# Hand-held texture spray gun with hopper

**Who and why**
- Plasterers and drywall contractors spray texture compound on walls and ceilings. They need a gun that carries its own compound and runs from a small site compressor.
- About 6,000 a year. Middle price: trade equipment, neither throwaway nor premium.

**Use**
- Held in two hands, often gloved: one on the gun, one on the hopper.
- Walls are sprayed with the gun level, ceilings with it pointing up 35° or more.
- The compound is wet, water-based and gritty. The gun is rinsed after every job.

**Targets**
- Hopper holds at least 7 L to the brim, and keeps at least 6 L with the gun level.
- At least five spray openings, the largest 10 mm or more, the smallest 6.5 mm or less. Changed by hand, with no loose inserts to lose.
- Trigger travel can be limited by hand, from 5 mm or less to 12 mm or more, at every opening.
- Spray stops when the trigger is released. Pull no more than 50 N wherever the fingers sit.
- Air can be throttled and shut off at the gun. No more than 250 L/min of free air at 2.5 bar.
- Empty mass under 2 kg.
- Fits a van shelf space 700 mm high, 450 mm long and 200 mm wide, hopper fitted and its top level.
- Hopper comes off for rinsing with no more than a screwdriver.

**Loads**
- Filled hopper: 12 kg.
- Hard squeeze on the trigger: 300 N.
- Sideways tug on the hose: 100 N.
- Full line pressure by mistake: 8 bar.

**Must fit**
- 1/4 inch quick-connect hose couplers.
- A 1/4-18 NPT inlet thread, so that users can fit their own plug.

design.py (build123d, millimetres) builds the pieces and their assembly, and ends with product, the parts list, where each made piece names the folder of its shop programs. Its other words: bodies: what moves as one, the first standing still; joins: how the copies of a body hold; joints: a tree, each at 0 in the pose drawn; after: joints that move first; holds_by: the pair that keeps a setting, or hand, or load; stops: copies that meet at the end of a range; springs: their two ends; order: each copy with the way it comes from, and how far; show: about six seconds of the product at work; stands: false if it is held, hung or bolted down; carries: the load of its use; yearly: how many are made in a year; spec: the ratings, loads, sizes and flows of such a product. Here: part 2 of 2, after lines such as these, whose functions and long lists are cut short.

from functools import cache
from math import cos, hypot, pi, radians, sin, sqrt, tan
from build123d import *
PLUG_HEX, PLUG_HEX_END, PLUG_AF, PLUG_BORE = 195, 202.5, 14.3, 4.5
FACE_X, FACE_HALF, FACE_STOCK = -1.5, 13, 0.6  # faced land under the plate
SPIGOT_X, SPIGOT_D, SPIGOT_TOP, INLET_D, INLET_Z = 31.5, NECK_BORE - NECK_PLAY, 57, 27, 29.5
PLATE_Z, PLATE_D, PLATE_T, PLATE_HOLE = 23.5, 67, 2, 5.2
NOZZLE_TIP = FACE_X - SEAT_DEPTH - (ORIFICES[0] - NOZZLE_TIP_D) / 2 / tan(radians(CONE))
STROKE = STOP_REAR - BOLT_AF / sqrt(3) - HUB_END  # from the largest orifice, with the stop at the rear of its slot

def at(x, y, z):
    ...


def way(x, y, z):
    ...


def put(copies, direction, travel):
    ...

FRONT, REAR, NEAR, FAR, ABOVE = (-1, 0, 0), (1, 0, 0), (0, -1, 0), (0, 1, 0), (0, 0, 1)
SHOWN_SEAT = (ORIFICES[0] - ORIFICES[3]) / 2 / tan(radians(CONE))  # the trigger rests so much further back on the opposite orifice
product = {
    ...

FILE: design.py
    "order": [
        {"group": "plunger", "steps": [
            {"put": ["Air tube-1"]}, put("Valve socket-1", REAR, 15), put("Bush-2", FRONT, 130), put("Return spring-1", FRONT, 115),
            put("Trigger-1", FRONT, 80), put("Set screw-1", ABOVE, 15), put("Bush-1", FRONT, 65), put("Boot-1", FRONT, 50),
            put("Boot ring-1", FRONT, 20)]},
        {"group": "outlet", "steps": [{"put": ["Outlet ring-1"]}, put("O-ring-1", REAR, 10), put("Face O-ring-1", FRONT, 10)]},
        {"group": "left", "steps": [{"put": ["Left half-1"]}, put("Stop screw-1", FAR, 40), put("Washer-2", NEAR, 15), put("Wing nut-1", NEAR, 15)]},
        {"group": "hopper", "steps": [{"put": ["Hopper-1"]}, put("Hose clamp-1", (0, 0, -1), 25)]},
        {"put": ["Right half-1"]}, put("@plunger", NEAR, 30), put("Stud-1, Stud-2", NEAR, 20), put("@left", NEAR, 30),
        put(", ".join(f"Body nut-{k}" for k in range(1, 6)), NEAR, 25), put(", ".join(f"Body screw-{k}" for k in range(1, 6)), FAR, 45),
        put("Air nozzle-1", FRONT, 20), put("@outlet", FRONT, 20),
        put("Orifice plate-1", FRONT, 20), put("Washer-1, Plate clip-1", FRONT, 20), put("Wave washer-1", FRONT, 20), put("Thumb nut-1, Thumb nut-2", FRONT, 20),
        put("Valve body-1, Valve lever-1", REAR, 15), put("Air plug-1", REAR, 15), put("@hopper", ABOVE, 30),
    ],
    "carries": [{"on": ["Hopper-1"], "newtons": 120}],
    "spec": {
        "grams": 1650, "size": [None, None, 580], "mates": [["Valve body-1", "1/4 NPT"]],
        "loads": [{"joint": "trigger", "newtons": 300}, {"in": "Air tube-1", "bar": 8},
                  {"on": "Air plug-1", "newtons": 100, "way": way(0, 0, -1), "at": at(PLUG_HEX_END + 10, 0, 0)}],  # a tug on the hose
        "work": [{"drive": "trigger", "by": "hand", "out": "trigger", "travel": 12}],
        "flows": [{"of": "air", "bar": 3, "in": at(PLUG_HEX_END + 10, 0, 0), "out": at(NOZZLE_TIP + 0.5, 0, 0), "open": {"air": 0}, "shut": {"air": 90}, "bore": 2.5},
                  {"of": "water-based texture compound", "bar": 0.07, "in": at(SPIGOT_X, 0, SPIGOT_TOP + 20), "out": at(FACE_X - PLATE_T / 2, 0, 0),
                   "open": {"trigger": STROKE}, "shut": {"trigger": 0}, "bore": 5}],
    },
    "show": [{"move": {"air": 90}, "seconds": 0.6}, {"move": {"centre nut": 360, "clip nut": 360}, "seconds": 0.6}, {"move": {"trigger": STROKE}, "seconds": 0.5},
             {"move": {"plate": 180}, "seconds": 0.8}, {"move": {"trigger": SHOWN_SEAT}, "seconds": 0.4}, {"move": {"centre nut": 0, "clip nut": 0}, "seconds": 0.5},
             {"move": {"air": 0}, "seconds": 0.5}, {"move": {"trigger": STROKE}, "seconds": 0.7}, {"move": {"trigger": SHOWN_SEAT}, "seconds": 0.5},
             {"move": {"trigger": STROKE}, "seconds": 0.7}, {"move": {"trigger": SHOWN_SEAT}, "seconds": 0.5}],
}
